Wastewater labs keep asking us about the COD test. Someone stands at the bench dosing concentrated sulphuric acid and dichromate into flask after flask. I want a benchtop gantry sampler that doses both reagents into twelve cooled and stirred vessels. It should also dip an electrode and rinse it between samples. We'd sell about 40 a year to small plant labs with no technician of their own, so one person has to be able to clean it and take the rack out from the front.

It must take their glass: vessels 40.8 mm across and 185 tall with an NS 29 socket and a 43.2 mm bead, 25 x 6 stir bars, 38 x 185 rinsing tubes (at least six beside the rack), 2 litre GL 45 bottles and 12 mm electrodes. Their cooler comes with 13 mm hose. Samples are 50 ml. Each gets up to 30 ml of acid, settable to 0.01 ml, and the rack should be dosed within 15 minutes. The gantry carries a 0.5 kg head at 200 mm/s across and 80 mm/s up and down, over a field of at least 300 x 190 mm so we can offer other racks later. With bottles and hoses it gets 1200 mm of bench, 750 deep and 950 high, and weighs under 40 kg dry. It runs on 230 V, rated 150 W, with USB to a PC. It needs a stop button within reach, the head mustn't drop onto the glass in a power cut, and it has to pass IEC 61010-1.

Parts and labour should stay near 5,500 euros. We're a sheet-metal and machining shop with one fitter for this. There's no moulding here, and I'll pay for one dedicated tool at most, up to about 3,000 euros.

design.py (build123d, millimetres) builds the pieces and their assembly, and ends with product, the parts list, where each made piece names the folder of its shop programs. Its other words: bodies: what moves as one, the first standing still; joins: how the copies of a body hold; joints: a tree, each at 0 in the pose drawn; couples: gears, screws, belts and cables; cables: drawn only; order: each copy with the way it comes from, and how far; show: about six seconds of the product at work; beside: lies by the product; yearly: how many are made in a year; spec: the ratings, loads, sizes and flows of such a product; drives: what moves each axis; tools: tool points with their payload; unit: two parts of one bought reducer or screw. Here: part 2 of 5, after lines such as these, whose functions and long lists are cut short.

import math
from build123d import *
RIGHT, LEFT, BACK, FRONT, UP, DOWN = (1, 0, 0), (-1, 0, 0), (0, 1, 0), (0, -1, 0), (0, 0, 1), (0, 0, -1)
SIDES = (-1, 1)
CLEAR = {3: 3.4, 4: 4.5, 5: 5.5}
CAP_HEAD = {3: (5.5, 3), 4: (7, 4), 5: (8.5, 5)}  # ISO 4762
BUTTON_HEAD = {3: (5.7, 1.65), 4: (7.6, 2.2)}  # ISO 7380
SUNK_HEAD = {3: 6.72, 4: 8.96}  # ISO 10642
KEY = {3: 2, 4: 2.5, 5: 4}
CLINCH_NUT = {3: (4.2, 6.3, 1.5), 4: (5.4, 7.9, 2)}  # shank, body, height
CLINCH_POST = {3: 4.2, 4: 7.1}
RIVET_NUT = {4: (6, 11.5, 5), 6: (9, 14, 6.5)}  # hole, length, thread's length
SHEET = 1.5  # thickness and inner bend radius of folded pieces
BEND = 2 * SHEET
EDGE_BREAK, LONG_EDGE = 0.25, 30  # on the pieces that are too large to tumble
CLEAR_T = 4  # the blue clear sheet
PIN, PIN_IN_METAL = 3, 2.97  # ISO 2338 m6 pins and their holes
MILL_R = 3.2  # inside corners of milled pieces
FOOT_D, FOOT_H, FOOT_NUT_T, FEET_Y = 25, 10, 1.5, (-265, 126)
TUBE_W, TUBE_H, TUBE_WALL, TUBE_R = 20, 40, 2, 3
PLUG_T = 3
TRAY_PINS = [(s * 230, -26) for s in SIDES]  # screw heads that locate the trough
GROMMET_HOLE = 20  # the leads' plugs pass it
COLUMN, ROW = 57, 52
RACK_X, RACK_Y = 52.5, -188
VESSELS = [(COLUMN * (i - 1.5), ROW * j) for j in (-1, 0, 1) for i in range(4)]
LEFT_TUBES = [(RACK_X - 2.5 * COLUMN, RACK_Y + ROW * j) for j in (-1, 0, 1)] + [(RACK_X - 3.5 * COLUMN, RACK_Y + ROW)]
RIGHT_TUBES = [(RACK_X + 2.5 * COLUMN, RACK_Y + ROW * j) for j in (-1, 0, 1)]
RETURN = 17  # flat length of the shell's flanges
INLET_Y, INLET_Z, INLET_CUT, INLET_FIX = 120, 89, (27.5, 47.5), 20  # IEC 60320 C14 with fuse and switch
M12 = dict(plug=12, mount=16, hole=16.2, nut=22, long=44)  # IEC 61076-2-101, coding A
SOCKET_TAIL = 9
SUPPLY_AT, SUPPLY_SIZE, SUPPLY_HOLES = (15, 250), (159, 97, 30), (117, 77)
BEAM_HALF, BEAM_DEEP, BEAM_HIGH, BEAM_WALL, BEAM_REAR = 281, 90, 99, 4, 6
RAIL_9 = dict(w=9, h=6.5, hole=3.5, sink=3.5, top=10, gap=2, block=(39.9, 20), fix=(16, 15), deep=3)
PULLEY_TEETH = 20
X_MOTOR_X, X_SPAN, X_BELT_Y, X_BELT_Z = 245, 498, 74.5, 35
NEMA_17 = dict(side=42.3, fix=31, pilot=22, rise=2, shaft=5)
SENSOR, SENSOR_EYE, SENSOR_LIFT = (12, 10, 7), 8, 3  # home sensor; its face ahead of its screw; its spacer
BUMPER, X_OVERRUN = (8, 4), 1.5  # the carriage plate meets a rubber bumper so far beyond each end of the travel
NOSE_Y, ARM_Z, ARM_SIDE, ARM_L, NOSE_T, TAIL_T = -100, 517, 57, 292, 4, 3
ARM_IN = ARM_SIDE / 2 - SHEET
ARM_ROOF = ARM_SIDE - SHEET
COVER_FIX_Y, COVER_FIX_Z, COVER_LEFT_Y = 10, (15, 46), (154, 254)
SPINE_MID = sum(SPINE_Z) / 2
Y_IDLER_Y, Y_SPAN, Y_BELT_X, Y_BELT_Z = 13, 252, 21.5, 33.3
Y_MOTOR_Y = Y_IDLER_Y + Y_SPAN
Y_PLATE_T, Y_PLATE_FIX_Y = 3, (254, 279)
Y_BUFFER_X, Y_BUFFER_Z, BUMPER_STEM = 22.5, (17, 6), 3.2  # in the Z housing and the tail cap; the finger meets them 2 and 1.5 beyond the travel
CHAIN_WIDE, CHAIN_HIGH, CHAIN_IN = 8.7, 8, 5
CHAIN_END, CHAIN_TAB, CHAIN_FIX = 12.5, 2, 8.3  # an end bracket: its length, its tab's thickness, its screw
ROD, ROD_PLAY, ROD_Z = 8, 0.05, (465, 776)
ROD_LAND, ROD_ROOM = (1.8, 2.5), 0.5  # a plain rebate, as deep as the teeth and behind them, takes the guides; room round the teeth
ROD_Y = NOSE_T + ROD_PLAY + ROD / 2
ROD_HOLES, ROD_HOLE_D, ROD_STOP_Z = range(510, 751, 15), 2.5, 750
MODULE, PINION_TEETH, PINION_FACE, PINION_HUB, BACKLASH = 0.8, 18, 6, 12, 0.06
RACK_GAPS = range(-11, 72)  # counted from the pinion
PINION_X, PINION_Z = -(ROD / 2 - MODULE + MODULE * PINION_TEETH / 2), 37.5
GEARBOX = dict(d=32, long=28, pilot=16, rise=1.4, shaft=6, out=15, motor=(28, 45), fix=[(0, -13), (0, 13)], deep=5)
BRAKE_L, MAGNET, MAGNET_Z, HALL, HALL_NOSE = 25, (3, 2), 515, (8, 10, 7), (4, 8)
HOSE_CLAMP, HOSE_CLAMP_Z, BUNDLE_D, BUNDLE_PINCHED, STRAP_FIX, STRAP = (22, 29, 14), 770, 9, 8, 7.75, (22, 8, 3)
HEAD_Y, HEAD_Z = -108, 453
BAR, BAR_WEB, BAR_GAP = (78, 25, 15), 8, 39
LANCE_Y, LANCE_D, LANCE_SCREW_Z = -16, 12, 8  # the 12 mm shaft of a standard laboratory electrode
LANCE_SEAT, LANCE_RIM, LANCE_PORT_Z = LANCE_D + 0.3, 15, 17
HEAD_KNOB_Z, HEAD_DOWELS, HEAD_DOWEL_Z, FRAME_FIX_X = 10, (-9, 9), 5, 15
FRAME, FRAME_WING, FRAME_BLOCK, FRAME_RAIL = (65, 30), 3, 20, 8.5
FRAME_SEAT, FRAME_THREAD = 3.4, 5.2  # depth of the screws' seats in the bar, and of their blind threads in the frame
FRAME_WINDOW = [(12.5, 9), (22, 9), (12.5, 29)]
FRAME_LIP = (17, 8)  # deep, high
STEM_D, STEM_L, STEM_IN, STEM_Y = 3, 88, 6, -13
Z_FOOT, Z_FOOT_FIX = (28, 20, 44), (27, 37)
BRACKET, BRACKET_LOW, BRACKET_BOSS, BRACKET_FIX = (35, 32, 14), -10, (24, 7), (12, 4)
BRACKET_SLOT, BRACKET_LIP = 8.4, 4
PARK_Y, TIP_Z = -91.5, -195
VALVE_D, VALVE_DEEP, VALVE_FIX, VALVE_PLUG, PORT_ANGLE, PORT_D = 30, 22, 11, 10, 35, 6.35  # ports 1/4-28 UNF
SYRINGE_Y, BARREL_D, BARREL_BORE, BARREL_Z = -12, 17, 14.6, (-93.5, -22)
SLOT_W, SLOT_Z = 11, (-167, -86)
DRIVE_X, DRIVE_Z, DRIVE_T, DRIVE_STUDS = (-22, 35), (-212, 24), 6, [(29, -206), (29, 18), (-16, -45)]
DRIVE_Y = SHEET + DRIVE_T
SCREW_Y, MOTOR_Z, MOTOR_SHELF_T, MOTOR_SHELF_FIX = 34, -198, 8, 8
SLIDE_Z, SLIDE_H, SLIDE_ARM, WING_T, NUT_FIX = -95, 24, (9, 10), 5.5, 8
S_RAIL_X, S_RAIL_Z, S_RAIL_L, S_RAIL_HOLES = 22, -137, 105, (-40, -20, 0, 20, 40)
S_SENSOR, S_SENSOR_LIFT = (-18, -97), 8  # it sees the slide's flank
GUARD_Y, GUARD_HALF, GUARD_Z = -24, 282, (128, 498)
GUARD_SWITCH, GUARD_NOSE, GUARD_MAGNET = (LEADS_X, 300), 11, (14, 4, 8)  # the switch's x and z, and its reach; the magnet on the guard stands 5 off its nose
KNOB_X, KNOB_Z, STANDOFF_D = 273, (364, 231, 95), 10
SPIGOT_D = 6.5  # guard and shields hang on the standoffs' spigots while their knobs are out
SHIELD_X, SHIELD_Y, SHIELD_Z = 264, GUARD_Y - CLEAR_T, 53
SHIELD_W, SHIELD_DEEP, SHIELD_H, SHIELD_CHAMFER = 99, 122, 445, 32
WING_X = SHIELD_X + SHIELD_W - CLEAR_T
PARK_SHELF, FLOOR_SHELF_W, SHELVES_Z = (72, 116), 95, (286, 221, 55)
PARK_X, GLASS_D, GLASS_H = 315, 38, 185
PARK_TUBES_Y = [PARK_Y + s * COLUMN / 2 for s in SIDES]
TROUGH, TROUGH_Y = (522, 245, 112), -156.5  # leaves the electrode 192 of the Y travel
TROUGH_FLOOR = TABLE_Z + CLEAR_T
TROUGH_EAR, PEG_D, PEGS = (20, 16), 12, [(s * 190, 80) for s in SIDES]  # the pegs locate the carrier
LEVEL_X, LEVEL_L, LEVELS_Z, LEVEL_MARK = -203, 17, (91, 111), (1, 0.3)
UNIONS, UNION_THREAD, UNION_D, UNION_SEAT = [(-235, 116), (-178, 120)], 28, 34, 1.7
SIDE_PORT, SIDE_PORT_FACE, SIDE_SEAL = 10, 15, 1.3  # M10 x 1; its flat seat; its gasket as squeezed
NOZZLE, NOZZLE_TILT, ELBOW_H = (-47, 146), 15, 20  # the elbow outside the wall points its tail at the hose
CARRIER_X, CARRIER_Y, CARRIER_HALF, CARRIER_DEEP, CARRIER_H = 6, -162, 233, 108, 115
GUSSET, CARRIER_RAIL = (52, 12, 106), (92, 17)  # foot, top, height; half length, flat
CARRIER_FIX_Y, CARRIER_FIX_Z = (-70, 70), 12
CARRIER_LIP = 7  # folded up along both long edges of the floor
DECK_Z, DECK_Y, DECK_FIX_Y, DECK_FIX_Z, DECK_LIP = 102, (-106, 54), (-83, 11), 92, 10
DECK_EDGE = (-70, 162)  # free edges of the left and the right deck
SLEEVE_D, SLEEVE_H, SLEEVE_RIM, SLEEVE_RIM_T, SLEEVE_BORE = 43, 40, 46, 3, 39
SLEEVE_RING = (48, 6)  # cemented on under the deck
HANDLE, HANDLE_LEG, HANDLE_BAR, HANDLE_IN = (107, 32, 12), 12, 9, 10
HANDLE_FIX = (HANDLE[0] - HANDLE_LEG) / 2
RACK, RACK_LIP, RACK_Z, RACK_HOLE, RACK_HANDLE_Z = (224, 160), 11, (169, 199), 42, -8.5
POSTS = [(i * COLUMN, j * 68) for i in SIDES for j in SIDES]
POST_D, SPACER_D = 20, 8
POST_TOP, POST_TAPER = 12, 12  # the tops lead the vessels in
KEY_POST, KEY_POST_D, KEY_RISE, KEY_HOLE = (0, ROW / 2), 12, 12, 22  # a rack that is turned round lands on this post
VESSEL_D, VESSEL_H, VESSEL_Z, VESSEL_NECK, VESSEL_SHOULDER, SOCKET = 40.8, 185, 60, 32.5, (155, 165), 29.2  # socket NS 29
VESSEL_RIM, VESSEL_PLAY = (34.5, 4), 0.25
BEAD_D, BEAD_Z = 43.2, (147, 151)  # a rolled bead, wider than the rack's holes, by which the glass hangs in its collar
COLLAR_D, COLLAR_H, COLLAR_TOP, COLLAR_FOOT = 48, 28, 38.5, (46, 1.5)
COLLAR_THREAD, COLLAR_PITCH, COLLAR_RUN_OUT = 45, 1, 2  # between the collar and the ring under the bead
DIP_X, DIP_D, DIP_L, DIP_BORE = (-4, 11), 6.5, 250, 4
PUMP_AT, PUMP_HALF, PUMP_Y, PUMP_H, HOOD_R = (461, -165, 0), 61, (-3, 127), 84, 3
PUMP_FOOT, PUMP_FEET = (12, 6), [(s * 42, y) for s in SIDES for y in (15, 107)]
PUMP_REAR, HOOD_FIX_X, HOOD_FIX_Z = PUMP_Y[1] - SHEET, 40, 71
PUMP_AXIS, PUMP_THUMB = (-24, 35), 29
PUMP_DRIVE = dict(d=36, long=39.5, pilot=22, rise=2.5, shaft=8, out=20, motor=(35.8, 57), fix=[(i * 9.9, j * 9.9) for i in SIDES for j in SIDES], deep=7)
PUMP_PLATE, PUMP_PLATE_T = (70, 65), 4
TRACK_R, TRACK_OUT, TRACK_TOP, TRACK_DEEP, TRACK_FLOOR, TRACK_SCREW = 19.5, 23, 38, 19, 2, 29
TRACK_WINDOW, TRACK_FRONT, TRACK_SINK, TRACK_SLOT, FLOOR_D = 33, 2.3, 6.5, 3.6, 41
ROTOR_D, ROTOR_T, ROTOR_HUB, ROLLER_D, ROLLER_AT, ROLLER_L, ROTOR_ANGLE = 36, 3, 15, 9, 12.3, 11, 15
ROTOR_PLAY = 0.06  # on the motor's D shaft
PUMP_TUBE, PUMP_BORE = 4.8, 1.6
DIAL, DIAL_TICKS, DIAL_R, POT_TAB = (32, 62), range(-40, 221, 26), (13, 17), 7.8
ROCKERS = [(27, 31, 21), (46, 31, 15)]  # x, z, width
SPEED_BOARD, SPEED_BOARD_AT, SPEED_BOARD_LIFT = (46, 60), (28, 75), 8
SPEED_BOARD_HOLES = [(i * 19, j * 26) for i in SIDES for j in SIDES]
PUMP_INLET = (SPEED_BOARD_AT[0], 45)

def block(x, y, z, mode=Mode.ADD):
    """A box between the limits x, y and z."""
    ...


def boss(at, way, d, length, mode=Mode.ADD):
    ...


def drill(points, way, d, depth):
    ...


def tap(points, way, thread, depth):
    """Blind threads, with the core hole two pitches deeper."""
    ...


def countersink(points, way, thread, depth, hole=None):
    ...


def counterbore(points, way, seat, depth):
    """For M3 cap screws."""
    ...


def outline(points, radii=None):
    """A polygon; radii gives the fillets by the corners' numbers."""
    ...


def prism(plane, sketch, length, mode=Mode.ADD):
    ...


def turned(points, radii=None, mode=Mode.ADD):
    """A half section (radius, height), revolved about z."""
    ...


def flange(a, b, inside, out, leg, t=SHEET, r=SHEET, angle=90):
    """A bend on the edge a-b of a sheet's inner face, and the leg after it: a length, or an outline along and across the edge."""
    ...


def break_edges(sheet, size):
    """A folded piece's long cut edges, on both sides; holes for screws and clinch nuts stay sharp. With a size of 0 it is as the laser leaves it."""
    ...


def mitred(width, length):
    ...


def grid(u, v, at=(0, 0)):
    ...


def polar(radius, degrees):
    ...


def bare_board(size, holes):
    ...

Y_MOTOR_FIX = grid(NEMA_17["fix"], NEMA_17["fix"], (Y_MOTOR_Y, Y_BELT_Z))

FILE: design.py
def make_y_motor_plate():
    with BuildPart() as plate:
        block((0, Y_PLATE_T), (Y_MOTOR_Y - 22, Y_MOTOR_Y + 21.5), (4, ARM_ROOF - 0.5))
        drill([(0, Y_MOTOR_Y, Y_BELT_Z)], RIGHT, NEMA_17["pilot"] + 0.2, Y_PLATE_T)  # NEMA 17 face
        countersink([(Y_PLATE_T, y, z) for y, z in Y_MOTOR_FIX], LEFT, 3, Y_PLATE_T)
        with BuildSketch(Plane.YZ):
            with Locations(*[(y, SPINE_MID) for y in Y_PLATE_FIX_Y]):
                SlotOverall(6, CLEAR[3])  # to tension the belt
        extrude(amount=Y_PLATE_T, mode=Mode.SUBTRACT)
    return plate.part


def make_arm_cover(broken=EDGE_BREAK):
    flat = ARM_SIDE / 2 - BEND
    with BuildPart() as cover:
        block((-flat, flat), (NOSE_T, ARM_L), (ARM_ROOF, ARM_SIDE))
        for s in SIDES:
            flange((s * flat, NOSE_T, ARM_ROOF), (s * flat, ARM_L, ARM_ROOF), DOWN, (s, 0, 0), ARM_SIDE - BEND)
            drill([(s * ARM_IN, COVER_FIX_Y, z) for z in COVER_FIX_Z], (s, 0, 0), CLEAR[3], SHEET)
        block((-ROD / 2 - 0.5, ROD / 2 + 0.5), (NOSE_T, NOSE_T + ROD + 0.7), (ARM_ROOF, ARM_SIDE), Mode.SUBTRACT)
        drill([(-ARM_IN, y, SPINE_MID) for y in COVER_LEFT_Y], LEFT, CLEAR[3], SHEET)
        drill([(ARM_IN, Y_IDLER_Y, Y_BELT_Z)], RIGHT, 2.5, SHEET)  # to oil the idler
        break_edges(cover, broken)
    return cover.part


# Z drive and heads

PRESSURE = math.radians(20)


def make_z_rod():
    """Upright, with z = 0 at the pinion."""
    level, step = ARM_Z + PINION_Z, math.pi * MODULE
    gap = [(MODULE - ROD / 2 + h, s * (step / 4 + BACKLASH / 2 - h * math.tan(PRESSURE))) for h, s in ((-1.5 * MODULE, 1), (-1.5 * MODULE, -1), (1.25 * MODULE, -1), (1.25 * MODULE, 1))]
    with BuildPart() as rod:
        block((-ROD / 2, ROD / 2), (-ROD / 2, ROD / 2), [z - level for z in ROD_Z])
        block((-ROD / 2, ROD_LAND[0] - ROD / 2), (ROD / 2 - ROD_LAND[1], ROD / 2), [z - level for z in ROD_Z], Mode.SUBTRACT)
        chamfer(rod.edges().group_by(Axis.Y)[0] + rod.edges().group_by(Axis.Y)[-1], EDGE_BREAK)
        chamfer(rod.faces().sort_by(Axis.X)[0].edges().sort_by(Axis.Y)[-1], EDGE_BREAK)
        with BuildSketch(Plane.XZ):
            with Locations(*[(0, k * step) for k in RACK_GAPS]):
                Polygon(*gap, align=None)
        extrude(amount=ROD, both=True, mode=Mode.SUBTRACT)
        drill([(0, -ROD / 2, z - level) for z in ROD_HOLES if z != ROD_STOP_Z], BACK, ROD_HOLE_D, ROD)
        drill([(0, -ROD / 2, z - level) for z in (ROD_STOP_Z, *[HEAD_Z + h for h in Z_FOOT_FIX])], BACK, 3, ROD)
        drill([(0, -ROD / 2, HOSE_CLAMP_Z - level)], BACK, CLEAR[3], ROD)
        drill([(0, ROD / 2, MAGNET_Z - level)], FRONT, MAGNET[0] + 0.1, MAGNET[1] + 0.1)
    return rod.part


def make_z_pinion():
    pitch_r = MODULE * PINION_TEETH / 2
    base, root, tip = pitch_r * math.cos(PRESSURE), pitch_r - 1.25 * MODULE, pitch_r + MODULE

    def half_tooth(r):
        roll = math.acos(min(base / r, 1))
        return math.degrees((math.pi * MODULE - 2 * BACKLASH) / (4 * pitch_r) + math.tan(PRESSURE) - PRESSURE - math.tan(roll) + roll)

    radii = [base + (tip - base) * k / 4 for k in range(5)]
    with BuildSketch() as tooth:
        with BuildLine():
            for s in SIDES:
                Spline(*[polar(r, s * half_tooth(r)) for r in radii])
            Polyline(*[polar(r, s * half_tooth(base)) for r, s in ((base, 1), (root - 0.2, 1), (root - 0.2, -1), (base, -1))])
            ThreePointArc(polar(tip, half_tooth(tip)), (tip, 0), polar(tip, -half_tooth(tip)))
        make_face()
    with BuildPart() as pinion:
        boss((0, 0, 0), UP, PINION_HUB, PINION_FACE)
        with BuildSketch(Plane.XY.offset(PINION_FACE)):
            Circle(root)
            with PolarLocations(0, PINION_TEETH):
                add(tooth.sketch)
        extrude(amount=PINION_FACE)
        drill([(0, 0, 0)], UP, GEARBOX["shaft"] + 0.02, 2 * PINION_FACE)
        drill([(0, 0, PINION_FACE / 2)], BACK, 3, PINION_HUB)
    return pinion.part


def rod_slot(front, heights):
    block((-ROD / 2 - 0.05, ROD / 2 + 0.05), (front, front + ROD), heights, Mode.SUBTRACT)


FOOT_ROD_Y = NOSE_Y + ROD_Y - ROD / 2 - HEAD_Y


def make_z_foot():
    with BuildPart() as foot:
        block((-Z_FOOT[0] / 2, Z_FOOT[0] / 2), (0, Z_FOOT[1]), (0, Z_FOOT[2]))
        rod_slot(FOOT_ROD_Y, (0, Z_FOOT[2]))
        drill([(x, 0, HEAD_DOWEL_Z) for x in HEAD_DOWELS], BACK, PIN_IN_METAL, Z_FOOT[1])
        tap([(0, 0, HEAD_KNOB_Z)], BACK, 5, FOOT_ROD_Y)
        counterbore([(0, 0, z) for z in Z_FOOT_FIX], BACK, FOOT_ROD_Y - 9, FOOT_ROD_Y)
    return foot.part


def make_hose_clamp():
    """About the rod's axis."""
    wide, long, high = HOSE_CLAMP
    with BuildPart() as clamp:
        block((-wide / 2, wide / 2), (-long, ROD / 2), (-high / 2, high / 2))
        rod_slot(-ROD / 2, (-high / 2, high / 2))
        with BuildSketch():
            with Locations((0, -long)):
                SlotOverall(2 * BUNDLE_PINCHED, BUNDLE_D, rotation=90)
        extrude(amount=high, both=True, mode=Mode.SUBTRACT)
        tap([(0, -ROD / 2, 0)], FRONT, 3, 9)
        tap([(s * STRAP_FIX, -long, -3) for s in SIDES], BACK, 3, 8)
    return clamp.part


def make_hose_strap():
    with BuildPart() as strap:
        with BuildSketch(Plane.XZ):
            RectangleRounded(*STRAP[:2], 1)
        extrude(amount=STRAP[2])
        drill([(s * STRAP_FIX, 0, 0) for s in SIDES], FRONT, CLEAR[3], STRAP[2])
    return strap.part


def make_head_bar():
    half, deep, high = BAR[0] / 2, BAR[1], BAR[2]
    plan = [(-half, 0), (-half, -deep), (-BAR_GAP / 2, -deep), (-BAR_GAP / 2, -BAR_WEB), (BAR_GAP / 2, -BAR_WEB), (BAR_GAP / 2, -deep), (half, -deep), (half, 0)]
    with BuildPart() as bar:
        prism(Plane.XY, outline(plan, {3: MILL_R, 4: MILL_R}), high)
        drill([(s * COLUMN / 2, LANCE_Y) for s in SIDES], UP, LANCE_SEAT, high)
        counterbore([(s * FRAME_FIX_X, -BAR_WEB / 2) for s in SIDES], UP, FRAME_SEAT, high)
        drill([(0, 0, HEAD_KNOB_Z)], FRONT, CLEAR[5], BAR_WEB)
        countersink([(x, 0, HEAD_DOWEL_Z) for x in HEAD_DOWELS], FRONT, 3, BAR_WEB, PIN + 0.1)  # funnels for the dowels
        for s in SIDES:
            drill([(s * half, LANCE_Y, LANCE_SCREW_Z)], (-s, 0, 0), 3, half - COLUMN / 2)
    return bar.part


def make_head_frame():
    half, high = FRAME[0] / 2, FRAME[1]
    with BuildPart() as frame:
        block((-half, half), (-BAR_WEB, 0), (0, high))
        fillet(frame.edges().filter_by(Axis.Y).group_by(Axis.Z)[-1], 2)
        for s in SIDES:
            wing = [(s * FRAME_BLOCK / 2, FRAME_RAIL), (s * 2 * half, FRAME_RAIL), (s * 2 * half, 2 * high), (s * FRAME_BLOCK / 2, 2 * high)]
            prism(Plane.XZ.offset(FRAME_WING), outline(wing, {0: MILL_R}), BAR_WEB, Mode.SUBTRACT)
            prism(Plane.XZ, outline([(s * x, z) for x, z in FRAME_WINDOW], {0: 1.6, 1: 1.6, 2: 1.6}), FRAME_WING, Mode.SUBTRACT)
        block((-FRAME_BLOCK / 2, FRAME_BLOCK / 2), (-FRAME_LIP[0], 0), (high - FRAME_LIP[1], high))
        tap([(s * FRAME_FIX_X, -BAR_WEB / 2, 0) for s in SIDES], UP, 3, FRAME_THREAD)
        drill([(0, STEM_Y, high)], DOWN, STEM_D + 0.1, STEM_IN)
    return frame.part


def make_hose_stem():
    with BuildPart() as stem:
        boss((0, 0, 0), UP, STEM_D, STEM_L)
    return stem.part


def make_parking_bracket():
    """A head is lowered into its slot, and hangs there by the bar's web."""
    half, deep, high = BRACKET[0] / 2, BRACKET[1], BRACKET[2]
    with BuildPart() as bracket:
        block((-half, half), (-BRACKET_SLOT - BRACKET_LIP, deep), (BRACKET_LOW, high))
        block((-half, half), (-BRACKET_SLOT, 0), (0, high), Mode.SUBTRACT)
        boss((0, deep / 2 + 1, high), UP, *BRACKET_BOSS)
        tap([(s * BRACKET_FIX[0], deep, BRACKET_FIX[1]) for s in SIDES], FRONT, 4, 13)
    return bracket.part


# Burettes

def make_burette_plate():
    with BuildPart() as plate:
        block(DRIVE_X, (SHEET, DRIVE_Y), DRIVE_Z)
        with BuildSketch(Plane.XZ.offset(-DRIVE_Y)):
            with Locations((0, sum(SLOT_Z) / 2)):
                RectangleRounded(SLOT_W, SLOT_Z[1] - SLOT_Z[0] + 2 * MILL_R, MILL_R)
        extrude(amount=DRIVE_T, mode=Mode.SUBTRACT)
        drill([(0, SHEET, 0)], BACK, GEARBOX["pilot"] + 0.1, DRIVE_T)
        countersink([(x, SHEET, z) for x, z in GEARBOX["fix"]], BACK, 3, DRIVE_T)
        countersink([(s * MOTOR_SHELF_FIX, SHEET, MOTOR_Z + MOTOR_SHELF_T / 2) for s in SIDES], BACK, 4, DRIVE_T)
        tapped = [(s * VALVE_FIX, 0) for s in SIDES] + [(S_RAIL_X, S_RAIL_Z + z) for z in S_RAIL_HOLES] + [S_SENSOR]
        drill([(x, SHEET, z) for x, z in tapped], BACK, 3, DRIVE_T)
        drill([(x, SHEET, z) for x, z in DRIVE_STUDS], BACK, CLEAR[4], DRIVE_T)
    return plate.part


S_MOTOR_FIX = grid(NEMA_17["fix"], NEMA_17["fix"], (0, SCREW_Y))


def make_motor_shelf():
    with BuildPart() as shelf:
        block((DRIVE_X[0], DRIVE_X[1] - 3), (DRIVE_Y, SCREW_Y + 22), (0, MOTOR_SHELF_T))
        drill([(0, SCREW_Y)], UP, NEMA_17["pilot"] + 0.1, MOTOR_SHELF_T)  # NEMA 17 face
        drill(S_MOTOR_FIX, UP, CLEAR[3], MOTOR_SHELF_T)
        tap([(s * MOTOR_SHELF_FIX, DRIVE_Y, MOTOR_SHELF_T / 2) for s in SIDES], BACK, 4, 11.5)
    return shelf.part


WING_Y = DRIVE_Y + RAIL_9["top"]
S_BLOCK_FIX = grid(*RAIL_9["fix"][::-1], (S_RAIL_X, -SLIDE_H / 2))


def make_plunger_slide():
    """Top face at z = 0."""
    arm, body, tip = SLIDE_ARM[0] / 2, 8, SYRINGE_Y - 6
    plan = [(-arm, tip), (arm, tip), (arm, WING_Y), (S_RAIL_X + 12, WING_Y), (S_RAIL_X + 12, WING_Y + WING_T), (body, WING_Y + WING_T),
            (body, SCREW_Y + 12), (-body, SCREW_Y + 12), (-body, WING_Y), (-arm, WING_Y)]
    with BuildPart() as slide:
        prism(Plane.XY.offset(-SLIDE_H), outline(plan, {0: 2, 1: 2, 2: MILL_R, 5: MILL_R, 9: MILL_R}), SLIDE_H)
        block((-body, body), (tip, WING_Y - 4), (-SLIDE_H, -SLIDE_ARM[1]), Mode.SUBTRACT)
        drill([(0, SCREW_Y)], DOWN, 10.4, SLIDE_H)
        drill([(0, SYRINGE_Y)], DOWN, CLEAR[3], SLIDE_ARM[1])
        tap([(0, SCREW_Y + s * NUT_FIX, -SLIDE_H) for s in SIDES], UP, 3, 8)
        drill([(x, WING_Y, z) for x, z in S_BLOCK_FIX], BACK, CLEAR[3], WING_T)
    return slide.part


# Guard and shields

def make_guard():
    with BuildPart() as guard:
        block((-GUARD_HALF, GUARD_HALF), (-CLEAR_T, 0), GUARD_Z)
        fillet(guard.edges().filter_by(Axis.Y), 2)
        drill([(s * KNOB_X, 0, z) for s in SIDES for z in KNOB_Z[:2]], FRONT, SPIGOT_D + 0.4, CLEAR_T)
        drill([(GUARD_SWITCH[0], 0, GUARD_SWITCH[1])], FRONT, CLEAR[4], CLEAR_T)
    return guard.part


def make_right_shield():
    flat, wing = SHIELD_W - 2 * CLEAR_T, SHIELD_DEEP - 2 * CLEAR_T
    with BuildPart() as shield:
        block((0, flat), (-CLEAR_T, 0), (0, SHIELD_H))
        flange((flat, -CLEAR_T, 0), (flat, -CLEAR_T, SHIELD_H), FRONT, RIGHT,
               [(0, 0), (SHIELD_H, 0), (SHIELD_H, wing - SHIELD_CHAMFER), (SHIELD_H - SHIELD_CHAMFER, wing), (0, wing)], CLEAR_T, CLEAR_T)
        drill([(KNOB_X - SHIELD_X, 0, z - SHIELD_Z) for z in KNOB_Z], FRONT, SPIGOT_D + 0.4, CLEAR_T)
        drill([(SHIELD_W, PARK_Y - SHIELD_Y + s * BRACKET_FIX[0], HEAD_Z + BRACKET_FIX[1] - SHIELD_Z) for s in SIDES], LEFT, CLEAR[4], CLEAR_T)
    return shield.part


def make_left_shield():
    with BuildPart() as shield:
        add(make_right_shield())
        mirror(about=Plane.YZ, mode=Mode.REPLACE)
    return shield.part


def shield_shelf(width, tubes=()):
    """Its origin lies in the shield's inner corner."""
    with BuildPart() as shelf:
        prism(Plane.XY.offset(-CLEAR_T / 2), outline([(0, 0), (-width, 0), (-width, -PARK_SHELF[1]), (0, -PARK_SHELF[1])], {0: CLEAR_T, 2: 3}), CLEAR_T)
        for y in tubes:
            drill([(PARK_X - WING_X, y - SHIELD_Y + CLEAR_T, -CLEAR_T / 2)], UP, GLASS_D + 1, CLEAR_T)
    return shelf.part


def make_upper_shelf():
    return shield_shelf(PARK_SHELF[0], PARK_TUBES_Y)


def make_lower_shelf():
    return shield_shelf(PARK_SHELF[0])


def make_drip_shelf():
    return shield_shelf(FLOOR_SHELF_W)


def pillar(d, length):
    """Round, and tapped M4 right through."""
    with BuildPart() as part:
        boss((0, 0, 0), UP, d, length)
        chamfer(part.edges().filter_by(GeomType.CIRCLE), 0.3)
        drill([(0, 0, 0)], UP, 4, length)
    return part.part


def standoff(length):
    """Its spigot ends just short of the shield's face, so that the knob clamps the sheets."""
    r, spigot, end = STANDOFF_D / 2, SPIGOT_D / 2, CLEAR_T - SHIELD_Y - 0.5
    with BuildPart() as part:
        turned([(2, 0), (r - 0.3, 0), (r, 0.3), (r, length), (spigot, length), (spigot, end - 0.5), (spigot - 0.5, end), (2, end)])
    return part.part


def make_guard_standoff():
    return standoff(-GUARD_Y)


def make_shield_standoff():
    return standoff(-SHIELD_Y)


# Trough. Its two unions join a circulating cooler in a closed loop, which draws and returns under water; it is filled by hand to between the marks.

WALL_H = TROUGH[2] - CLEAR_T


def trough_plate(length, height):
    with BuildPart() as plate:
        block((-length / 2, length / 2), (0, height), (0, CLEAR_T))
    return plate.part


def make_trough_floor():
    pins = [(x, y - TROUGH_Y + TROUGH[1] / 2) for x, y in TRAY_PINS]
    with BuildPart() as floor:
        add(trough_plate(*TROUGH[:2]))
        with BuildSketch():
            with Locations(*[(x, TROUGH[1]) for x, _ in pins]):
                RectangleRounded(TROUGH_EAR[0], 2 * TROUGH_EAR[1], 4)
        extrude(amount=CLEAR_T)
        fillet([edge for edge in floor.edges().filter_by(Axis.Z) if abs(edge.center().Y - TROUGH[1]) < 0.01 and abs(edge.center().X) < TROUGH[0] / 2 - 1], MILL_R)
        drill(pins, UP, CAP_HEAD[4][0] + 1, CLEAR_T)
    return floor.part


def make_trough_peg():
    with BuildPart() as peg:
        boss((0, 0, 0), UP, PEG_D, CLEAR_T)
    return peg.part


def make_trough_back():
    return trough_plate(TROUGH[0], WALL_H)


def make_trough_front():
    with BuildPart() as wall:
        add(trough_plate(TROUGH[0], WALL_H))
        with BuildSketch(Plane.XY.offset(CLEAR_T)):
            with Locations(*[(LEVEL_X, z - TROUGH_FLOOR) for z in LEVELS_Z]):  # the water's least and greatest level
                SlotOverall(LEVEL_L, LEVEL_MARK[0])
        extrude(amount=-LEVEL_MARK[1], mode=Mode.SUBTRACT)
    return wall.part


def make_trough_right():
    return trough_plate(TROUGH[1] - 2 * CLEAR_T, WALL_H)


def make_trough_left():
    with BuildPart() as wall:
        add(make_trough_right())
        drill([(y - TROUGH_Y, z - TROUGH_FLOOR) for y, z in UNIONS], UP, UNION_THREAD + 0.4, CLEAR_T)
        drill([(NOZZLE[0] - TROUGH_Y, NOZZLE[1] - TROUGH_FLOOR)], UP, SIDE_PORT + 0.2, CLEAR_T)
    return wall.part


# Carrier and rack

*POSTS_ON_FLOOR, KEY_ON_FLOOR = [(RACK_X + x - CARRIER_X, RACK_Y + y - CARRIER_Y) for x, y in (*POSTS, KEY_POST)]
CARRIER_IN = CARRIER_HALF - SHEET


def make_carrier_floor():
    flat, half, lip = CARRIER_IN - BEND, CARRIER_DEEP - BEND, CARRIER_HALF - GUSSET[0] - 2
    with BuildPart() as floor:
        block((-flat, flat), (-half, half), (0, SHEET))
        for s in SIDES:
            flange((s * flat, 5 - half, SHEET), (s * flat, half - 5, SHEET), UP, (s, 0, 0), RETURN)
            flange((-lip, s * half, SHEET), (lip, s * half, SHEET), UP, (0, s, 0), CARRIER_LIP)
            drill([(s * CARRIER_IN, y, CARRIER_FIX_Z) for y in CARRIER_FIX_Y], (-s, 0, 0), CLINCH_NUT[4][0], SHEET)
        drill([*POSTS_ON_FLOOR, KEY_ON_FLOOR], UP, 4, SHEET)
        drill(PEGS, UP, PEG_D + 1, SHEET)
    return floor.part


def carrier_end(side):
    """Outer face at x = 0."""
    flat, top, inner, inward = CARRIER_DEEP - BEND, CARRIER_H - BEND, -side * SHEET, (-side, 0, 0)
    foot, tip, high = GUSSET
    with BuildPart() as end:
        block((inner, 0), (-flat, flat), (0, high))
        block((inner, 0), (-CARRIER_RAIL[0], CARRIER_RAIL[0]), (high, top))
        flange((inner, -CARRIER_RAIL[0], top), (inner, CARRIER_RAIL[0], top), inward, UP, CARRIER_RAIL[1])
        for s in SIDES:
            flange((inner, s * flat, 0), (inner, s * flat, high), inward, (0, s, 0), [(0, 0), (high, 0), (high, tip - BEND), (0, foot - BEND)])
        drill([(0, y, CARRIER_FIX_Z) for y in CARRIER_FIX_Y] + [(0, y, DECK_FIX_Z) for y in DECK_FIX_Y], inward, CLEAR[4], SHEET)
        drill([(-side * HANDLE_IN, s * HANDLE_FIX, CARRIER_H) for s in SIDES], DOWN, CLEAR[4], SHEET)
    return end.part


def make_left_carrier_end():
    return carrier_end(-1)


def make_right_carrier_end():
    return carrier_end(1)

def deck(side, edge, tubes):
    """Top face at z = 0."""
    root, ends = side * (CARRIER_IN - BEND), (DECK_Y[0] + BEND, DECK_Y[1] - BEND)
    long = abs(root - edge) - 4
    with BuildPart() as part:
        block((edge, root), ends, (-SHEET, 0))
        flange((root, ends[0] + 4, -SHEET), (root, ends[1] - 4, -SHEET), DOWN, (side, 0, 0), RETURN - 2)
        for y, out in zip(ends, (FRONT, BACK)):
            flange((edge, y, -SHEET), (edge + side * long, y, -SHEET), DOWN, out, [(0, 0), (long, 0), (long, DECK_LIP), (DECK_LIP, DECK_LIP)])
        drill([(x - CARRIER_X, y - CARRIER_Y) for x, y in tubes], DOWN, SLEEVE_D + 0.5, SHEET)
        drill([(side * CARRIER_IN, y, DECK_FIX_Z - DECK_Z) for y in DECK_FIX_Y], (-side, 0, 0), CLINCH_NUT[4][0], SHEET)
    return part.part


def make_left_deck():
    return deck(-1, DECK_EDGE[0], LEFT_TUBES)


def make_right_deck():
    return deck(1, DECK_EDGE[1], RIGHT_TUBES)


def make_tube_sleeve():
    bore, rim = SLEEVE_BORE / 2, SLEEVE_RIM / 2
    with BuildPart() as sleeve:
        turned([(bore, -SLEEVE_H), (SLEEVE_D / 2 - 0.5, -SLEEVE_H), (SLEEVE_D / 2, 0.5 - SLEEVE_H), (SLEEVE_D / 2, 0), (rim, 0), (rim, SLEEVE_RIM_T),
                (bore + 1, SLEEVE_RIM_T), (bore, SLEEVE_RIM_T - 1)])
    return sleeve.part


def make_sleeve_ring():
    """Top face at z = 0."""
    bore, rim, high = SLEEVE_D / 2 + 0.05, SLEEVE_RING[0] / 2, SLEEVE_RING[1]
    with BuildPart() as ring:
        turned([(bore, -high), (rim - 0.5, -high), (rim, 0.5 - high), (rim, 0), (bore + 0.5, 0), (bore, -0.5)])
    return ring.part


POST_H = RACK_Z[0] - SHEET - TROUGH_FLOOR - SHEET


def post(d, high, top):
    with BuildPart() as part:
        turned([(0, 0), (d / 2 - 0.5, 0), (d / 2, 0.5), (d / 2, high - POST_TAPER), (top / 2, high), (0, high)])
        tap([(0, 0, 0)], UP, 4, 12)
    return part.part


def make_rack_post():
    with BuildPart() as part:
        add(post(POST_D, POST_H, POST_TOP))
        drill([(0, 0, POST_H)], DOWN, 9, 4)  # locates the rack by its screw heads
    return part.part


def make_key_post():
    return post(KEY_POST_D, POST_H + KEY_RISE, KEY_POST_D / 2)


def make_handle():
    """Stands on z = 0."""
    half, high, thick = HANDLE[0] / 2, HANDLE[1], HANDLE[2]
    inner, under = half - HANDLE_LEG, high - HANDLE_BAR
    shape = [(-half, 0), (-inner, 0), (-inner, under), (inner, under), (inner, 0), (half, 0), (half, high), (-half, high)]
    with BuildPart() as handle:
        prism(Plane.XZ.offset(-thick / 2), outline(shape, {2: MILL_R, 3: MILL_R, 6: 1, 7: 1}), thick)
        tap([(s * HANDLE_FIX, 0, 0) for s in SIDES], UP, 4, 9)
    return handle.part


def make_rack_plate(broken=EDGE_BREAK):
    """Top face at z = 0."""
    x, y = RACK[0] / 2 - BEND, RACK[1] / 2 - BEND
    with BuildPart() as plate:
        block((-x, x), (-y, y), (-SHEET, 0))
        for s in SIDES:
            flange((1 - x, s * y, -SHEET), (x - 1, s * y, -SHEET), DOWN, (0, s, 0), mitred(2 * x - 2, RACK_LIP))
            flange((s * x, 1 - y, -SHEET), (s * x, y - 1, -SHEET), DOWN, (s, 0, 0), mitred(2 * y - 2, RACK_LIP))
            drill([(i * HANDLE_FIX, s * RACK[1] / 2, RACK_HANDLE_Z) for i in SIDES], (0, -s, 0), CLEAR[4], SHEET)
        drill(VESSELS, DOWN, RACK_HOLE, SHEET)
        drill([KEY_POST], DOWN, KEY_HOLE, SHEET)
        drill(POSTS, DOWN, CLEAR[4], SHEET)
        break_edges(plate, broken)
    return plate.part


def make_rack_spacer():
    return pillar(SPACER_D, RACK_Z[1] - RACK_Z[0] - SHEET)


COLLAR_Z, COLLAR_BORE = RACK_Z[1] - VESSEL_Z, VESSEL_D + 2 * VESSEL_PLAY
COLLAR_CORE = COLLAR_THREAD - 1.1 * COLLAR_PITCH
RING_H, BEAD_ROOM = BEAD_Z[0] - COLLAR_Z + VESSEL_PLAY + 0.5, BEAD_Z[1] - COLLAR_Z
THREAD_START, THREAD_END = COLLAR_FOOT[1] + COLLAR_RUN_OUT, BEAD_ROOM - COLLAR_RUN_OUT


def make_vessel_collar():
    """The rack's top is z = 0. It tightens on its ring's foot, and leaves the bead a little play."""
    seat, neck, major, foot = COLLAR_BORE / 2, VESSEL_RIM[0] / 2 + 0.35, COLLAR_THREAD / 2, COLLAR_FOOT[1]
    shoulder = [z - COLLAR_Z for z in VESSEL_SHOULDER]
    with BuildPart() as collar:
        turned([(major + 0.1, foot), (COLLAR_D / 2 - 0.5, foot), (COLLAR_D / 2, foot + 0.5), (COLLAR_D / 2, 19), (COLLAR_TOP / 2, COLLAR_H), (neck, COLLAR_H), (neck, shoulder[1]),
                (seat, shoulder[0]), (seat, THREAD_START), (major + 0.1, THREAD_START)], {3: 14})
        drill([(0, 0, foot)], UP, COLLAR_CORE, BEAD_ROOM - foot)
        drill([(0, 0, foot)], UP, COLLAR_THREAD, THREAD_END - foot)
    return collar.part


def make_collar_ring():
    """It is slid up the glass until its cone carries the bead, and its foot stands on the rack."""
    bore, major, (rim, foot) = COLLAR_BORE / 2, COLLAR_THREAD / 2, COLLAR_FOOT
    with BuildPart() as ring:
        turned([(bore + 0.5, 0), (rim / 2, 0), (rim / 2, foot), (major, foot), (major, RING_H - 0.7), (major - 0.7, RING_H), (bore + 0.5, RING_H), (bore, RING_H - 0.5), (bore, 0.5)])
    return ring.part


def make_cap_insert():
    with BuildPart() as insert:
        turned([(0, 0), (20, 0), (20, 3), (16.8, 3), (16.8, 8.5), (16.3, 9), (0, 9)])  # in a GL 45 cap with a 34 mm aperture
        drill([(x, 0) for x in DIP_X], UP, DIP_D + 0.2, 9)
        drill([(3, 10)], UP, 1.5, 9)  # vent
    return insert.part


# Pump

def make_pump_hood():
    flat, under, rear = PUMP_HALF - HOOD_R - SHEET, PUMP_H - SHEET, PUMP_Y[1] - BEND
    with BuildPart() as hood:
        block((-flat, flat), (PUMP_Y[0], rear), (under, PUMP_H))
        flange((4 - flat, rear, under), (flat - 4, rear, under), DOWN, BACK, RETURN)
        for s in SIDES:
            flange((s * flat, PUMP_Y[0], under), (s * flat, rear, under), DOWN, (s, 0, 0), under - HOOD_R - 4, r=HOOD_R)
        drill([(s * HOOD_FIX_X, PUMP_REAR, HOOD_FIX_Z) for s in SIDES], BACK, CLEAR[3], SHEET)
    return hood.part


def make_pump_chassis():
    half, floor = PUMP_HALF - 2, PUMP_FOOT[1] + SHEET
    high = PUMP_H - SHEET - PUMP_FOOT[1] - BEND

    def panel(height):
        return [(0, 0), (2 * half, 0), (2 * half, height - 3), (2 * half - 3, height), (3, height), (0, height - 3)]

    with BuildPart() as chassis:
        block((-half, half), (BEND, PUMP_REAR - BEND), (PUMP_FOOT[1], floor))
        flange((-half, BEND, floor), (half, BEND, floor), UP, FRONT, panel(high))
        flange((-half, PUMP_REAR - BEND, floor), (half, PUMP_REAR - BEND, floor), UP, BACK, panel(high - 2))
        x, z = PUMP_AXIS
        drill([(x, 0, z)], BACK, PUMP_DRIVE["pilot"] + 0.1, SHEET)
        drill([(x + u, 0, z + v) for u, v in PUMP_DRIVE["fix"]], BACK, 3.2, SHEET)
        drill([(x + s * PUMP_THUMB, 0, z) for s in SIDES], BACK, CLINCH_NUT[3][0], SHEET)
        drill([(DIAL[0], 0, DIAL[1])], BACK, 7.3, SHEET)
        drill([(DIAL[0] + POT_TAB, 0, DIAL[1])], BACK, 3, SHEET)
        for x, z, wide in ROCKERS:
            with Locations((x, 0, z)):
                Box(wide - 2, 2 * SHEET, 19.2, mode=Mode.SUBTRACT)
        with BuildSketch(Plane.XZ):
            with Locations(*[Pos(*DIAL) * Rot(0, 0, a) * Pos(sum(DIAL_R) / 2, 0) for a in DIAL_TICKS]):
                Rectangle(DIAL_R[1] - DIAL_R[0], 0.3)
        extrude(amount=-0.3, mode=Mode.SUBTRACT)
        drill([(s * HOOD_FIX_X, PUMP_REAR, HOOD_FIX_Z) for s in SIDES], FRONT, CLINCH_NUT[3][0], SHEET)
        drill([(PUMP_INLET[0], PUMP_REAR, PUMP_INLET[1])], FRONT, M12["hole"], SHEET)
        drill([(SPEED_BOARD_AT[0] + x, SPEED_BOARD_AT[1] + y, floor) for x, y in SPEED_BOARD_HOLES], DOWN, CLINCH_POST[3], SHEET)
    return chassis.part


def make_speed_board():
    return bare_board(SPEED_BOARD, SPEED_BOARD_HOLES)


TRACK_Z = PUMP_PLATE_T + TRACK_FLOOR
ROTOR_Z = TRACK_Z + ROLLER_L + 0.4


def make_pump_plate():
    """The pump head's pieces lie about its axis, z toward the user."""
    with BuildPart() as plate:
        with BuildSketch():
            with Locations((0, 7.5)):
                RectangleRounded(*PUMP_PLATE, 4)
            Circle(PUMP_DRIVE["pilot"] / 2 + 0.1, mode=Mode.SUBTRACT)
            for s in SIDES:
                SlotOverall(35, 7, rotation=45 * s, mode=Mode.SUBTRACT)  # room for the motor's screws
        extrude(amount=PUMP_PLATE_T)
        drill([(s * PUMP_THUMB, 0) for s in SIDES], UP, CLEAR[3], PUMP_PLATE_T)
        drill([(0, TRACK_SCREW)], UP, 5, PUMP_PLATE_T)
    return plate.part


TUBE_PATH_R = TRACK_R - PUMP_TUBE / 2


def make_pump_track():
    """A cup that is open to the rear, where the tube is laid in; its window's rim keeps the rotor on the shaft."""
    top, level = PUMP_PLATE_T + TRACK_DEEP, TRACK_Z + ROLLER_L / 2
    with BuildPart() as track:
        with BuildSketch(Plane.XY.offset(PUMP_PLATE_T)):
            Circle(TRACK_OUT)
            Rectangle(2 * TRACK_OUT, TRACK_TOP, align=(Align.CENTER, Align.MIN))
        extrude(amount=TRACK_DEEP)
        drill([(0, 0, PUMP_PLATE_T)], UP, FLOOR_D, TRACK_FLOOR)
        drill([(0, 0, PUMP_PLATE_T)], UP, 2 * TRACK_R, TRACK_DEEP - TRACK_FRONT)
        drill([(0, 0, PUMP_PLATE_T)], UP, TRACK_WINDOW, TRACK_DEEP)
        drill([(s * TUBE_PATH_R, TRACK_TOP, level) for s in SIDES], FRONT, PUMP_TUBE - 0.3, TRACK_TOP)  # these grip the tube
        for s in SIDES:  # it is pressed in through these slots
            block((s * TUBE_PATH_R - TRACK_SLOT / 2, s * TUBE_PATH_R + TRACK_SLOT / 2), (0, TRACK_TOP), (0, level), Mode.SUBTRACT)
        drill([(0, TRACK_SCREW, top)], DOWN, CLEAR[5], TRACK_DEEP)
        drill([(0, TRACK_SCREW, top)], DOWN, 10.5, TRACK_SINK)
    return track.part


def make_pump_floor():
    """Centres the track on the plate."""
    bore, pilot, rim = PUMP_DRIVE["shaft"] / 2 + 0.5, PUMP_DRIVE["pilot"] / 2, FLOOR_D / 2 - 0.05
    with BuildPart() as floor:
        turned([(bore, -2.5), (pilot - 0.3, -2.5), (pilot, -2.2), (pilot, 0), (rim, 0), (rim, TRACK_FLOOR - 0.3), (rim - 0.3, TRACK_FLOOR), (bore, TRACK_FLOOR)])
    return floor.part


def d_bore(d, play):
    """For a D shaft with its flat toward +y."""
    with BuildSketch() as bore:
        Circle((d + play) / 2)
        with Locations((0, flat_at(d) + play / 2)):
            Rectangle(2 * d, d, align=(Align.CENTER, Align.MIN), mode=Mode.SUBTRACT)
    return bore.sketch


def make_pump_rotor():
    with BuildPart() as rotor:
        boss((0, 0, ROTOR_Z), UP, ROTOR_D, ROTOR_T)
        chamfer(rotor.edges().filter_by(GeomType.CIRCLE), 0.3)
        boss((0, 0, ROTOR_Z), DOWN, ROTOR_HUB, ROLLER_L - 0.5)
        prism(Plane.XY, d_bore(PUMP_DRIVE["shaft"], ROTOR_PLAY), ROTOR_Z + ROTOR_T, Mode.SUBTRACT)  # it slides off with the head
        drill([(*polar(s * ROLLER_AT, ROTOR_ANGLE), ROTOR_Z) for s in SIDES], UP, PIN_IN_METAL, ROTOR_T)
        drill([(*polar(s * ROLLER_AT, ROTOR_ANGLE + 90), ROTOR_Z) for s in SIDES], UP, 2.5, ROTOR_T)  # for a pin spanner
        drill([(*polar(s * (ROTOR_HUB / 2 + 2.5), ROTOR_ANGLE + 45), ROTOR_Z) for s in SIDES], UP, 2, ROTOR_T)
    return rotor.part


def make_pump_roller():
    with BuildPart() as roller:
        boss((0, 0, 0), UP, ROLLER_D, ROLLER_L)
        chamfer(roller.edges().filter_by(GeomType.CIRCLE), 0.5)
        drill([(0, 0, 0)], UP, 3.1, ROLLER_L)
    return roller.part


# Standard parts

def socket(thread, top, depth):
    with BuildSketch() as key:
        RegularPolygon(KEY[thread] / 2, 6, major_radius=False)
    prism(Plane.XY.offset(top - depth), key.sketch, depth, Mode.SUBTRACT)


def screw(kind, thread, length):
    """An ISO 4762 "cap", ISO 7380 "button" or ISO 10642 "sunk" screw."""
    r = thread / 2
    if kind == "cap":
        d, top = CAP_HEAD[thread]
        head = [(r, 0), (d / 2, 0), (d / 2, 0.9 * top), (d / 2 - 0.1 * top, top)]
    elif kind == "button":
        d, top = BUTTON_HEAD[thread]
        head = [(r, 0), (d / 2, 0), (d / 2, 0.15 * top), (0.42 * d, 0.55 * top), (0.24 * d, top)]
    else:
        d, top = SUNK_HEAD[thread], 0
        head = [(r, r - d / 2), (d / 2, 0)]
    with BuildPart() as part:
        turned([(0, -length), (0.76 * r, -length), (r, 0.24 * r - length), *head, (0, top)])
        socket(thread, top, 0.4 * thread)
    return part.part


def tube(d, bore, length, low=0):
    """Washers, spacers and studs."""
    with BuildPart() as part:
        boss((0, 0, low), UP, d, length)
        if bore:
            drill([(0, 0, low)], UP, bore, length)
    return part.part


def dowel(length):
    with BuildPart() as pin:
        boss((0, 0, 0), UP, PIN, length)
        chamfer(pin.edges().filter_by(GeomType.CIRCLE), 0.3)
    return pin.part


def clinch_nut(thread):
    shank, body, high = CLINCH_NUT[thread]
    with BuildPart() as nut:
        turned([(thread / 2, -0.9), (shank / 2, -0.9), (shank / 2, 0), (body / 2, 0), (body / 2, high), (thread / 2, high)])
    return nut.part


def hex_nut(thread, flats, high):
    with BuildPart() as nut:
        with BuildSketch():
            RegularPolygon(flats / 2, 6, major_radius=False)
            Circle(thread / 2, mode=Mode.SUBTRACT)
        extrude(amount=high)
    return nut.part


def rivet_nut(thread, head):
    """It reaches to -z. Drawn without the collar that setting folds behind the wall."""
    hole, long, threaded = RIVET_NUT[thread]
    neck = 0.6 * thread
    with BuildPart() as nut:
        turned([(thread / 2, -long), (hole / 2, -long), *head, (neck, head[-1][1]), (neck, threaded - long), (thread / 2, threaded - long)])
    return nut.part


def make_shell_nut():
    r = RIVET_NUT[4][0] / 2
    return rivet_nut(4, [(r, r - SUNK_HEAD[4] / 2), (SUNK_HEAD[4] / 2, 0)])


def make_foot_nut():
    return rivet_nut(6, [(RIVET_NUT[6][0] / 2, 0), (6.5, 0), (6.5, FOOT_NUT_T)])


def flutes(d, count, size, low, high):
    with Locations((0, 0, (low + high) / 2)), PolarLocations(d / 2 + size / 4, count):
        Cylinder(size / 2, high - low, mode=Mode.SUBTRACT)


def knob(d, high, thread, length, neck=0, collar=None):
    """A knurled knob with a stud, which points to -z."""
    with BuildPart() as part:
        boss((0, 0, neck), UP, d, high)
        fillet(part.edges().group_by(Axis.Z)[-1], d / 12)
        boss((0, 0, neck), DOWN, thread, length + neck)
        if neck:
            boss((0, 0, 0), UP, collar or d / 2, neck)
    return part.part


def make_head_knob():
    with BuildPart() as part:
        add(knob(25, 10, 5, 18))
        drill([(0, 0, 10)], DOWN, 19, 0.5)
        drill([(0, 0, 10)], DOWN, 3, 2)
    return part.part


def make_pump_thumb_screw():
    with BuildPart() as part:
        add(knob(10, 5, 3, 8, 3))
        drill([(0, 0, 8)], DOWN, 3.5, 1.5)
    return part.part


def make_rubber_foot():
    with BuildPart() as foot:
        turned([(0, -FOOT_H), (FOOT_D / 2 - 2, -FOOT_H), (FOOT_D / 2, 0), (3, 0), (3, 18), (0, 18)], {1: 2})
    return foot.part


def pad(d, high):
    with BuildPart() as part:
        turned([(0, -high), (0.42 * d, -high), (d / 2, 0), (0, 0)])
    return part.part


def make_tube_plug():
    with BuildPart() as plug:
        with BuildSketch():
            RectangleRounded(TUBE_W, TUBE_H, TUBE_R)
        extrude(amount=PLUG_T)
        chamfer(plug.edges().group_by(Axis.Z)[-1], 0.8)
        with BuildSketch():
            RectangleRounded(TUBE_W - 2 * TUBE_WALL + 0.08, TUBE_H - 2 * TUBE_WALL + 0.08, TUBE_R - TUBE_WALL + 0.04)  # press fit
            Rectangle(TUBE_W - 4 * TUBE_WALL, TUBE_H - 4 * TUBE_WALL, mode=Mode.SUBTRACT)
        extrude(amount=-12)
    return plug.part


def make_grommet():
    with BuildPart() as grommet:
        r = GROMMET_HOLE / 2
        turned([(r - 2, -SHEET - 2), (r, -SHEET - 2), (r + 1.2, -SHEET), (r, -SHEET), (r, 0), (r + 2.5, 0), (r + 2.5, 2), (r - 2, 2)])
    return grommet.part


def lead_bush(hole, deep):
    r = hole / 2
    with BuildPart() as bush:
        turned([(r - 0.75, -deep), (r, -deep), (r, 0), (r + 1, 0), (r + 1, 1), (r - 0.75, 1)])
    return bush.part


def contacts(poles, circle, top):
    """Drawn as holes in the panel's half, whichever half has the pins."""
    drill([(*polar(circle / 2, 360 * (k + 0.5) / poles), top) for k in range(poles)], DOWN, 1, 6)


def panel_socket(size, poles=0, circle=0):
    """With an outside thread for the plug's nut; its flange seats on z = 0."""
    r, nose = size["mount"] / 2, size["plug"] / 2
    with BuildPart() as body:
        add(hex_nut(size["mount"], size["mount"] + 3, 3))
        turned([(0, -SOCKET_TAIL), (r, -SOCKET_TAIL), (r, 0), (r + 0.2, 0), (r + 0.2, 3), (nose, 3), (nose, 11), (0, 11)])
        if poles:
            contacts(poles, circle, 11)
    return body.part


def lead_plug(size):
    r, end = size["plug"] / 2, size["long"]
    with BuildPart() as body:
        turned([(r, 3), (r + 2, 3), (r + 2, 13), (r + 1, 13), (r + 1, end - 8), (3, end), (0, end), (0, 12), (r, 12)])
        flutes(2 * r + 4, 12, 1.2, 3, 13)
    return body.part


def make_pump_socket():
    """The live end, with shrouded contacts and an inside thread."""
    r, mouth = M12["mount"] / 2, M12["plug"] / 2
    with BuildPart() as body:
        turned([(0, -SOCKET_TAIL), (r, -SOCKET_TAIL), (r, 0), (r + 2, 0), (r + 2, 4), (mouth, 4), (mouth, -5), (4.2, -5), (4.2, 3), (0, 3)])
        contacts(4, 5, 3)
    return body.part


def make_pump_plug():
    r, end = M12["plug"] / 2, M12["long"]
    with BuildPart() as body:
        turned([(4.35, -4.5), (r, -4.5), (r, 4), (r + 2, 4), (r + 2, 13), (r + 1, 13), (r + 1, end - 8), (3, end), (0, end), (0, 3.5), (4.35, 3.5)])
        flutes(2 * r + 4, 12, 1.2, 4, 13)
    return body.part


def make_chain_end():
    """Seated on z = 0; the chain leaves toward -x."""
    with BuildPart() as end:
        block((0, CHAIN_END), (-CHAIN_WIDE / 2, CHAIN_WIDE / 2), (0, CHAIN_TAB))
        block((0, 4), (-CHAIN_WIDE / 2, CHAIN_WIDE / 2), (0, CHAIN_HIGH))
        block((0, 4), (-CHAIN_IN / 2, CHAIN_IN / 2), (CHAIN_TAB, CHAIN_TAB + CHAIN_IN), Mode.SUBTRACT)
        countersink([(CHAIN_FIX, 0, CHAIN_TAB)], DOWN, 3, CHAIN_TAB)
    return end.part


def make_bumper():
    with BuildPart() as bumper:
        add(pad(*BUMPER))
        boss((0, 0, 0), UP, BUMPER_STEM, 3)
    return bumper.part


# Guides, motors and belts

def profile_rail(size, length, holes):
    """Along x, underside at z = 0."""
    with BuildPart() as rail:
        block((-length / 2, length / 2), (-size["w"] / 2, size["w"] / 2), (0, size["h"]))
        for s in SIDES:
            block((-length / 2, length / 2), (s * size["w"] / 2, s * (size["w"] / 2 - 1)), (0.55 * size["h"], 0.75 * size["h"]), Mode.SUBTRACT)
        drill([(x, 0, size["h"]) for x in holes], DOWN, size["hole"], size["h"])
        drill([(x, 0, size["h"]) for x in holes], DOWN, 6, size["sink"])
    return rail.part


def rail_block(size):
    long, wide = (v / 2 for v in size["block"])
    with BuildPart() as part:
        block((7 - long, long - 7), (-wide, wide), (size["gap"], size["top"]))
        block((-long, long), (0.4 - wide, wide - 0.4), (size["gap"], size["top"] - 0.5))
        block((-long, long), (-size["w"] / 2 - 0.05, size["w"] / 2 + 0.05), (0, size["h"] + 0.05), Mode.SUBTRACT)
        for s in SIDES:  # the rows of balls
            block((-long, long), (s * (size["w"] / 2 + 0.1), s * (size["w"] / 2 - 0.95)), (0.55 * size["h"] + 0.05, 0.75 * size["h"] - 0.05))
        drill([(x, y, size["top"]) for x, y in grid(*size["fix"])], DOWN, 3, size["deep"])
    return part.part


def stepper(size, length, bore):
    """Face at z = 0, shaft toward +z."""
    half, fix = size["side"] / 2, grid(size["fix"], size["fix"])
    with BuildPart() as case:
        block((-half, half), (-half, half), (-length, 0))
        chamfer(case.edges().filter_by(Axis.Z), 4 if size is NEMA_17 else 2)
        boss((0, 0, 0), UP, size["pilot"], size["rise"])
        drill([(0, 0, -14.4)], UP, bore + 0.1, 20)
        if size is NEMA_17:
            drill(fix, DOWN, 3, 4.5)
        else:
            drill(fix, DOWN, 5.1, 5)
            with Locations(*[(x * 1.1, y * 1.1, -5) for x, y in fix]):
                Box(14, 14, length, align=(Align.CENTER, Align.CENTER, Align.MAX), mode=Mode.SUBTRACT)
    return case.part


def flat_at(d):
    """From a shaft's axis to its flat."""
    return d / 2 - (0.5 if d < 8 else 1)


def motor_shaft(d, length, flat=15):
    """With its flat toward +y."""
    with BuildPart() as shaft:
        boss((0, 0, -14.3), UP, d, length + 14.3)
        chamfer(shaft.edges().group_by(Axis.Z)[-1], 0.3)
        if flat:
            block((-d, d), (flat_at(d), d), (length - flat, length), Mode.SUBTRACT)
    return shaft.part


def gear_motor(size):
    """A planetary gearbox on a size 11 stepper, or on the pump's round DC motor."""
    side, long = size["motor"]
    with BuildPart() as case:
        if size is PUMP_DRIVE:
            boss((0, 0, -size["long"]), DOWN, side, long)
        else:
            block((-side / 2, side / 2), (-side / 2, side / 2), (-size["long"] - long, -size["long"]))
            chamfer(case.edges().filter_by(Axis.Z), 3)
        boss((0, 0, 0), DOWN, size["d"], size["long"])
        boss((0, 0, 0), UP, size["pilot"], size["rise"])
        drill([(0, 0, -14.4)], UP, size["shaft"] + 0.1, 20)
        drill(size["fix"], DOWN, 3, size["deep"])
    return case.part


def make_lead_nut():
    """Tr8 x 2; the flange's seat at z = 0."""
    with BuildPart() as nut:
        turned([(4.05, -5), (5.1, -5), (5.1, -3.5), (11, -3.5), (11, 0), (5.1, 0), (5.1, 10), (4.05, 10)])
        drill([polar(NUT_FIX, a) for a in range(0, 360, 90)], DOWN, 3.5, 3.5)
    return nut.part


def belt_tooth(form):
    """Half widths at root and tip."""
    return 0.32 * form["pitch"], 0.18 * form["pitch"]


def pulley(form, bore, hub=True):
    """The belt's middle at z = 0, the hub below."""
    r, face = PULLEY_TEETH * form["pitch"] / math.tau - form["land"], form["width"] / 2 + 0.5
    root, tip = (w + 0.08 for w in belt_tooth(form))
    with BuildPart() as part:
        with BuildSketch():
            Circle(r)
            with PolarLocations(r, PULLEY_TEETH):
                Polygon((0.2, root), (-form["depth"] - 0.05, tip), (-form["depth"] - 0.05, -tip), (0.2, -root), align=None, mode=Mode.SUBTRACT)
        extrude(amount=face, both=True)
        boss((0, 0, face), UP, form["flange"], 1)
        boss((0, 0, -face), DOWN, form["flange"], 1)
        if hub:
            boss((0, 0, -face - 1), DOWN, 16, form["hub"])
            for way in (RIGHT, BACK):
                drill([(0, 0, set_screw_z(form))], way, 3, 8)
        drill([(0, 0, face + 1)], DOWN, bore, 30)
    return part.part


def set_screw_z(form):
    return -form["width"] / 2 - 3.5


def make_idler_hub():
    """The inner rings and spacer of the X idler."""
    with BuildPart() as hub:
        wall = X_BELT_Y - BEAM_DEEP + BEAM_REAR
        turned([(2.5, wall), (7, wall), (7, -6.1), (5, -6.1), (5, 6.1), (7, 6.1), (7, 7.5), (2.5, 7.5)])
    return hub.part


def timing_belt(form, span):
    """Round two equal pulleys, at the origin and at x = span."""
    r, (root, tip) = PULLEY_TEETH * form["pitch"] / math.tau, belt_tooth(form)
    half_loop, out, low = span + math.pi * r, r + form["back"], -form["width"] / 2

    def point(s, h):
        s %= 2 * half_loop
        if s >= half_loop:
            x, y = point(s - half_loop, h)
            return span - x, -y
        return (s, r + h) if s < span else (span + (r + h) * math.sin((s - span) / r), (r + h) * math.cos((s - span) / r))

    land, crest = -form["land"], -form["land"] - form["depth"]
    teeth = [point(k * form["pitch"] + u, h) for k in range(round(2 * half_loop / form["pitch"])) for u, h in ((-root, land), (-tip, crest), (tip, crest), (root, land))]
    with BuildPart() as belt:
        with BuildLine(Plane.XY.offset(low)) as back:
            Line((0, out), (span, out))
            ThreePointArc((span, out), (span + out, 0), (span, -out))
            Line((span, -out), (0, -out))
            ThreePointArc((0, -out), (-out, 0), (0, out))
        extrude(Face(back.wire(), [Wire.make_polygon([(x, y, low) for x, y in teeth])]), amount=form["width"], dir=UP, clean=False)
    return belt.part


def home_sensor():
    """A reflective light barrier, seated on z = 0 and looking along +x."""
    with BuildPart() as sensor:
        block((SENSOR_EYE - SENSOR[0], SENSOR_EYE), (-SENSOR[1] / 2, SENSOR[1] / 2), (0, SENSOR[2]))
        drill([(0, 0)], UP, 3.2, SENSOR[2])
        drill([(SENSOR_EYE, s * 1.3, SENSOR[2] / 2) for s in SIDES], LEFT, 2, 0.5)
    return sensor.part


def make_hall_switch():
    """Seated on z = 0, its nose along +x; short, to stand clear of the Y chain's loop."""
    with BuildPart() as switch:
        Box(*HALL, align=(Align.CENTER, Align.CENTER, Align.MIN))
        drill([(0, 0)], UP, 3.2, HALL[2])
        boss((HALL[0] / 2, 0, HALL[2] / 2), RIGHT, *HALL_NOSE)
    return switch.part


# Electrics

def make_power_supply():
    long, wide, high = SUPPLY_SIZE
    with BuildPart() as supply:
        block((-long / 2, long / 2), (-wide / 2, wide / 2), (0, high))
        block((long / 2 - 17, long / 2), (-wide / 2, wide / 2), (14, high), Mode.SUBTRACT)
        with Locations((long / 2 - 8, 0, 14)), GridLocations(0, 9.5, 1, 7):  # terminals
            Cylinder(3, 4)
        with Locations((-8, 0, high)), GridLocations(9, 0, 14, 1):
            Box(3, 70, 2, mode=Mode.SUBTRACT)
        drill(grid(*SUPPLY_HOLES), UP, 3, 5)
    return supply.part


PLUG_AT, ROCKER_AT = 13.5, -14


def make_mains_inlet():
    with BuildPart() as inlet:
        with BuildSketch():
            RectangleRounded(31, 51.5, 3)
            SlotOverall(50, 12)
        extrude(amount=3)
        with Locations((0, 0, -12)):
            Box(INLET_CUT[0] - 0.3, INLET_CUT[1] - 0.3, 24)
        block((-12, 12), (PLUG_AT - 8, PLUG_AT + 8), (-14, 3), Mode.SUBTRACT)
        block((-9.5, 9.5), (ROCKER_AT - 6.5, ROCKER_AT + 6.5), (-3, 3), Mode.SUBTRACT)
        block((-11, 11), (-4, 3), (3, 4))  # fuse drawer
        countersink([(s * INLET_FIX, 0, 3) for s in SIDES], DOWN, 3, 3)
    return inlet.part


def rocker(wide, long):
    with BuildPart() as part:
        prism(Plane.YZ.offset(-wide / 2), outline([(-long / 2, -3), (long / 2, -3), (long / 2, 5.5), (0, 3.2), (-long / 2, 3.2)]), wide)
    return part.part
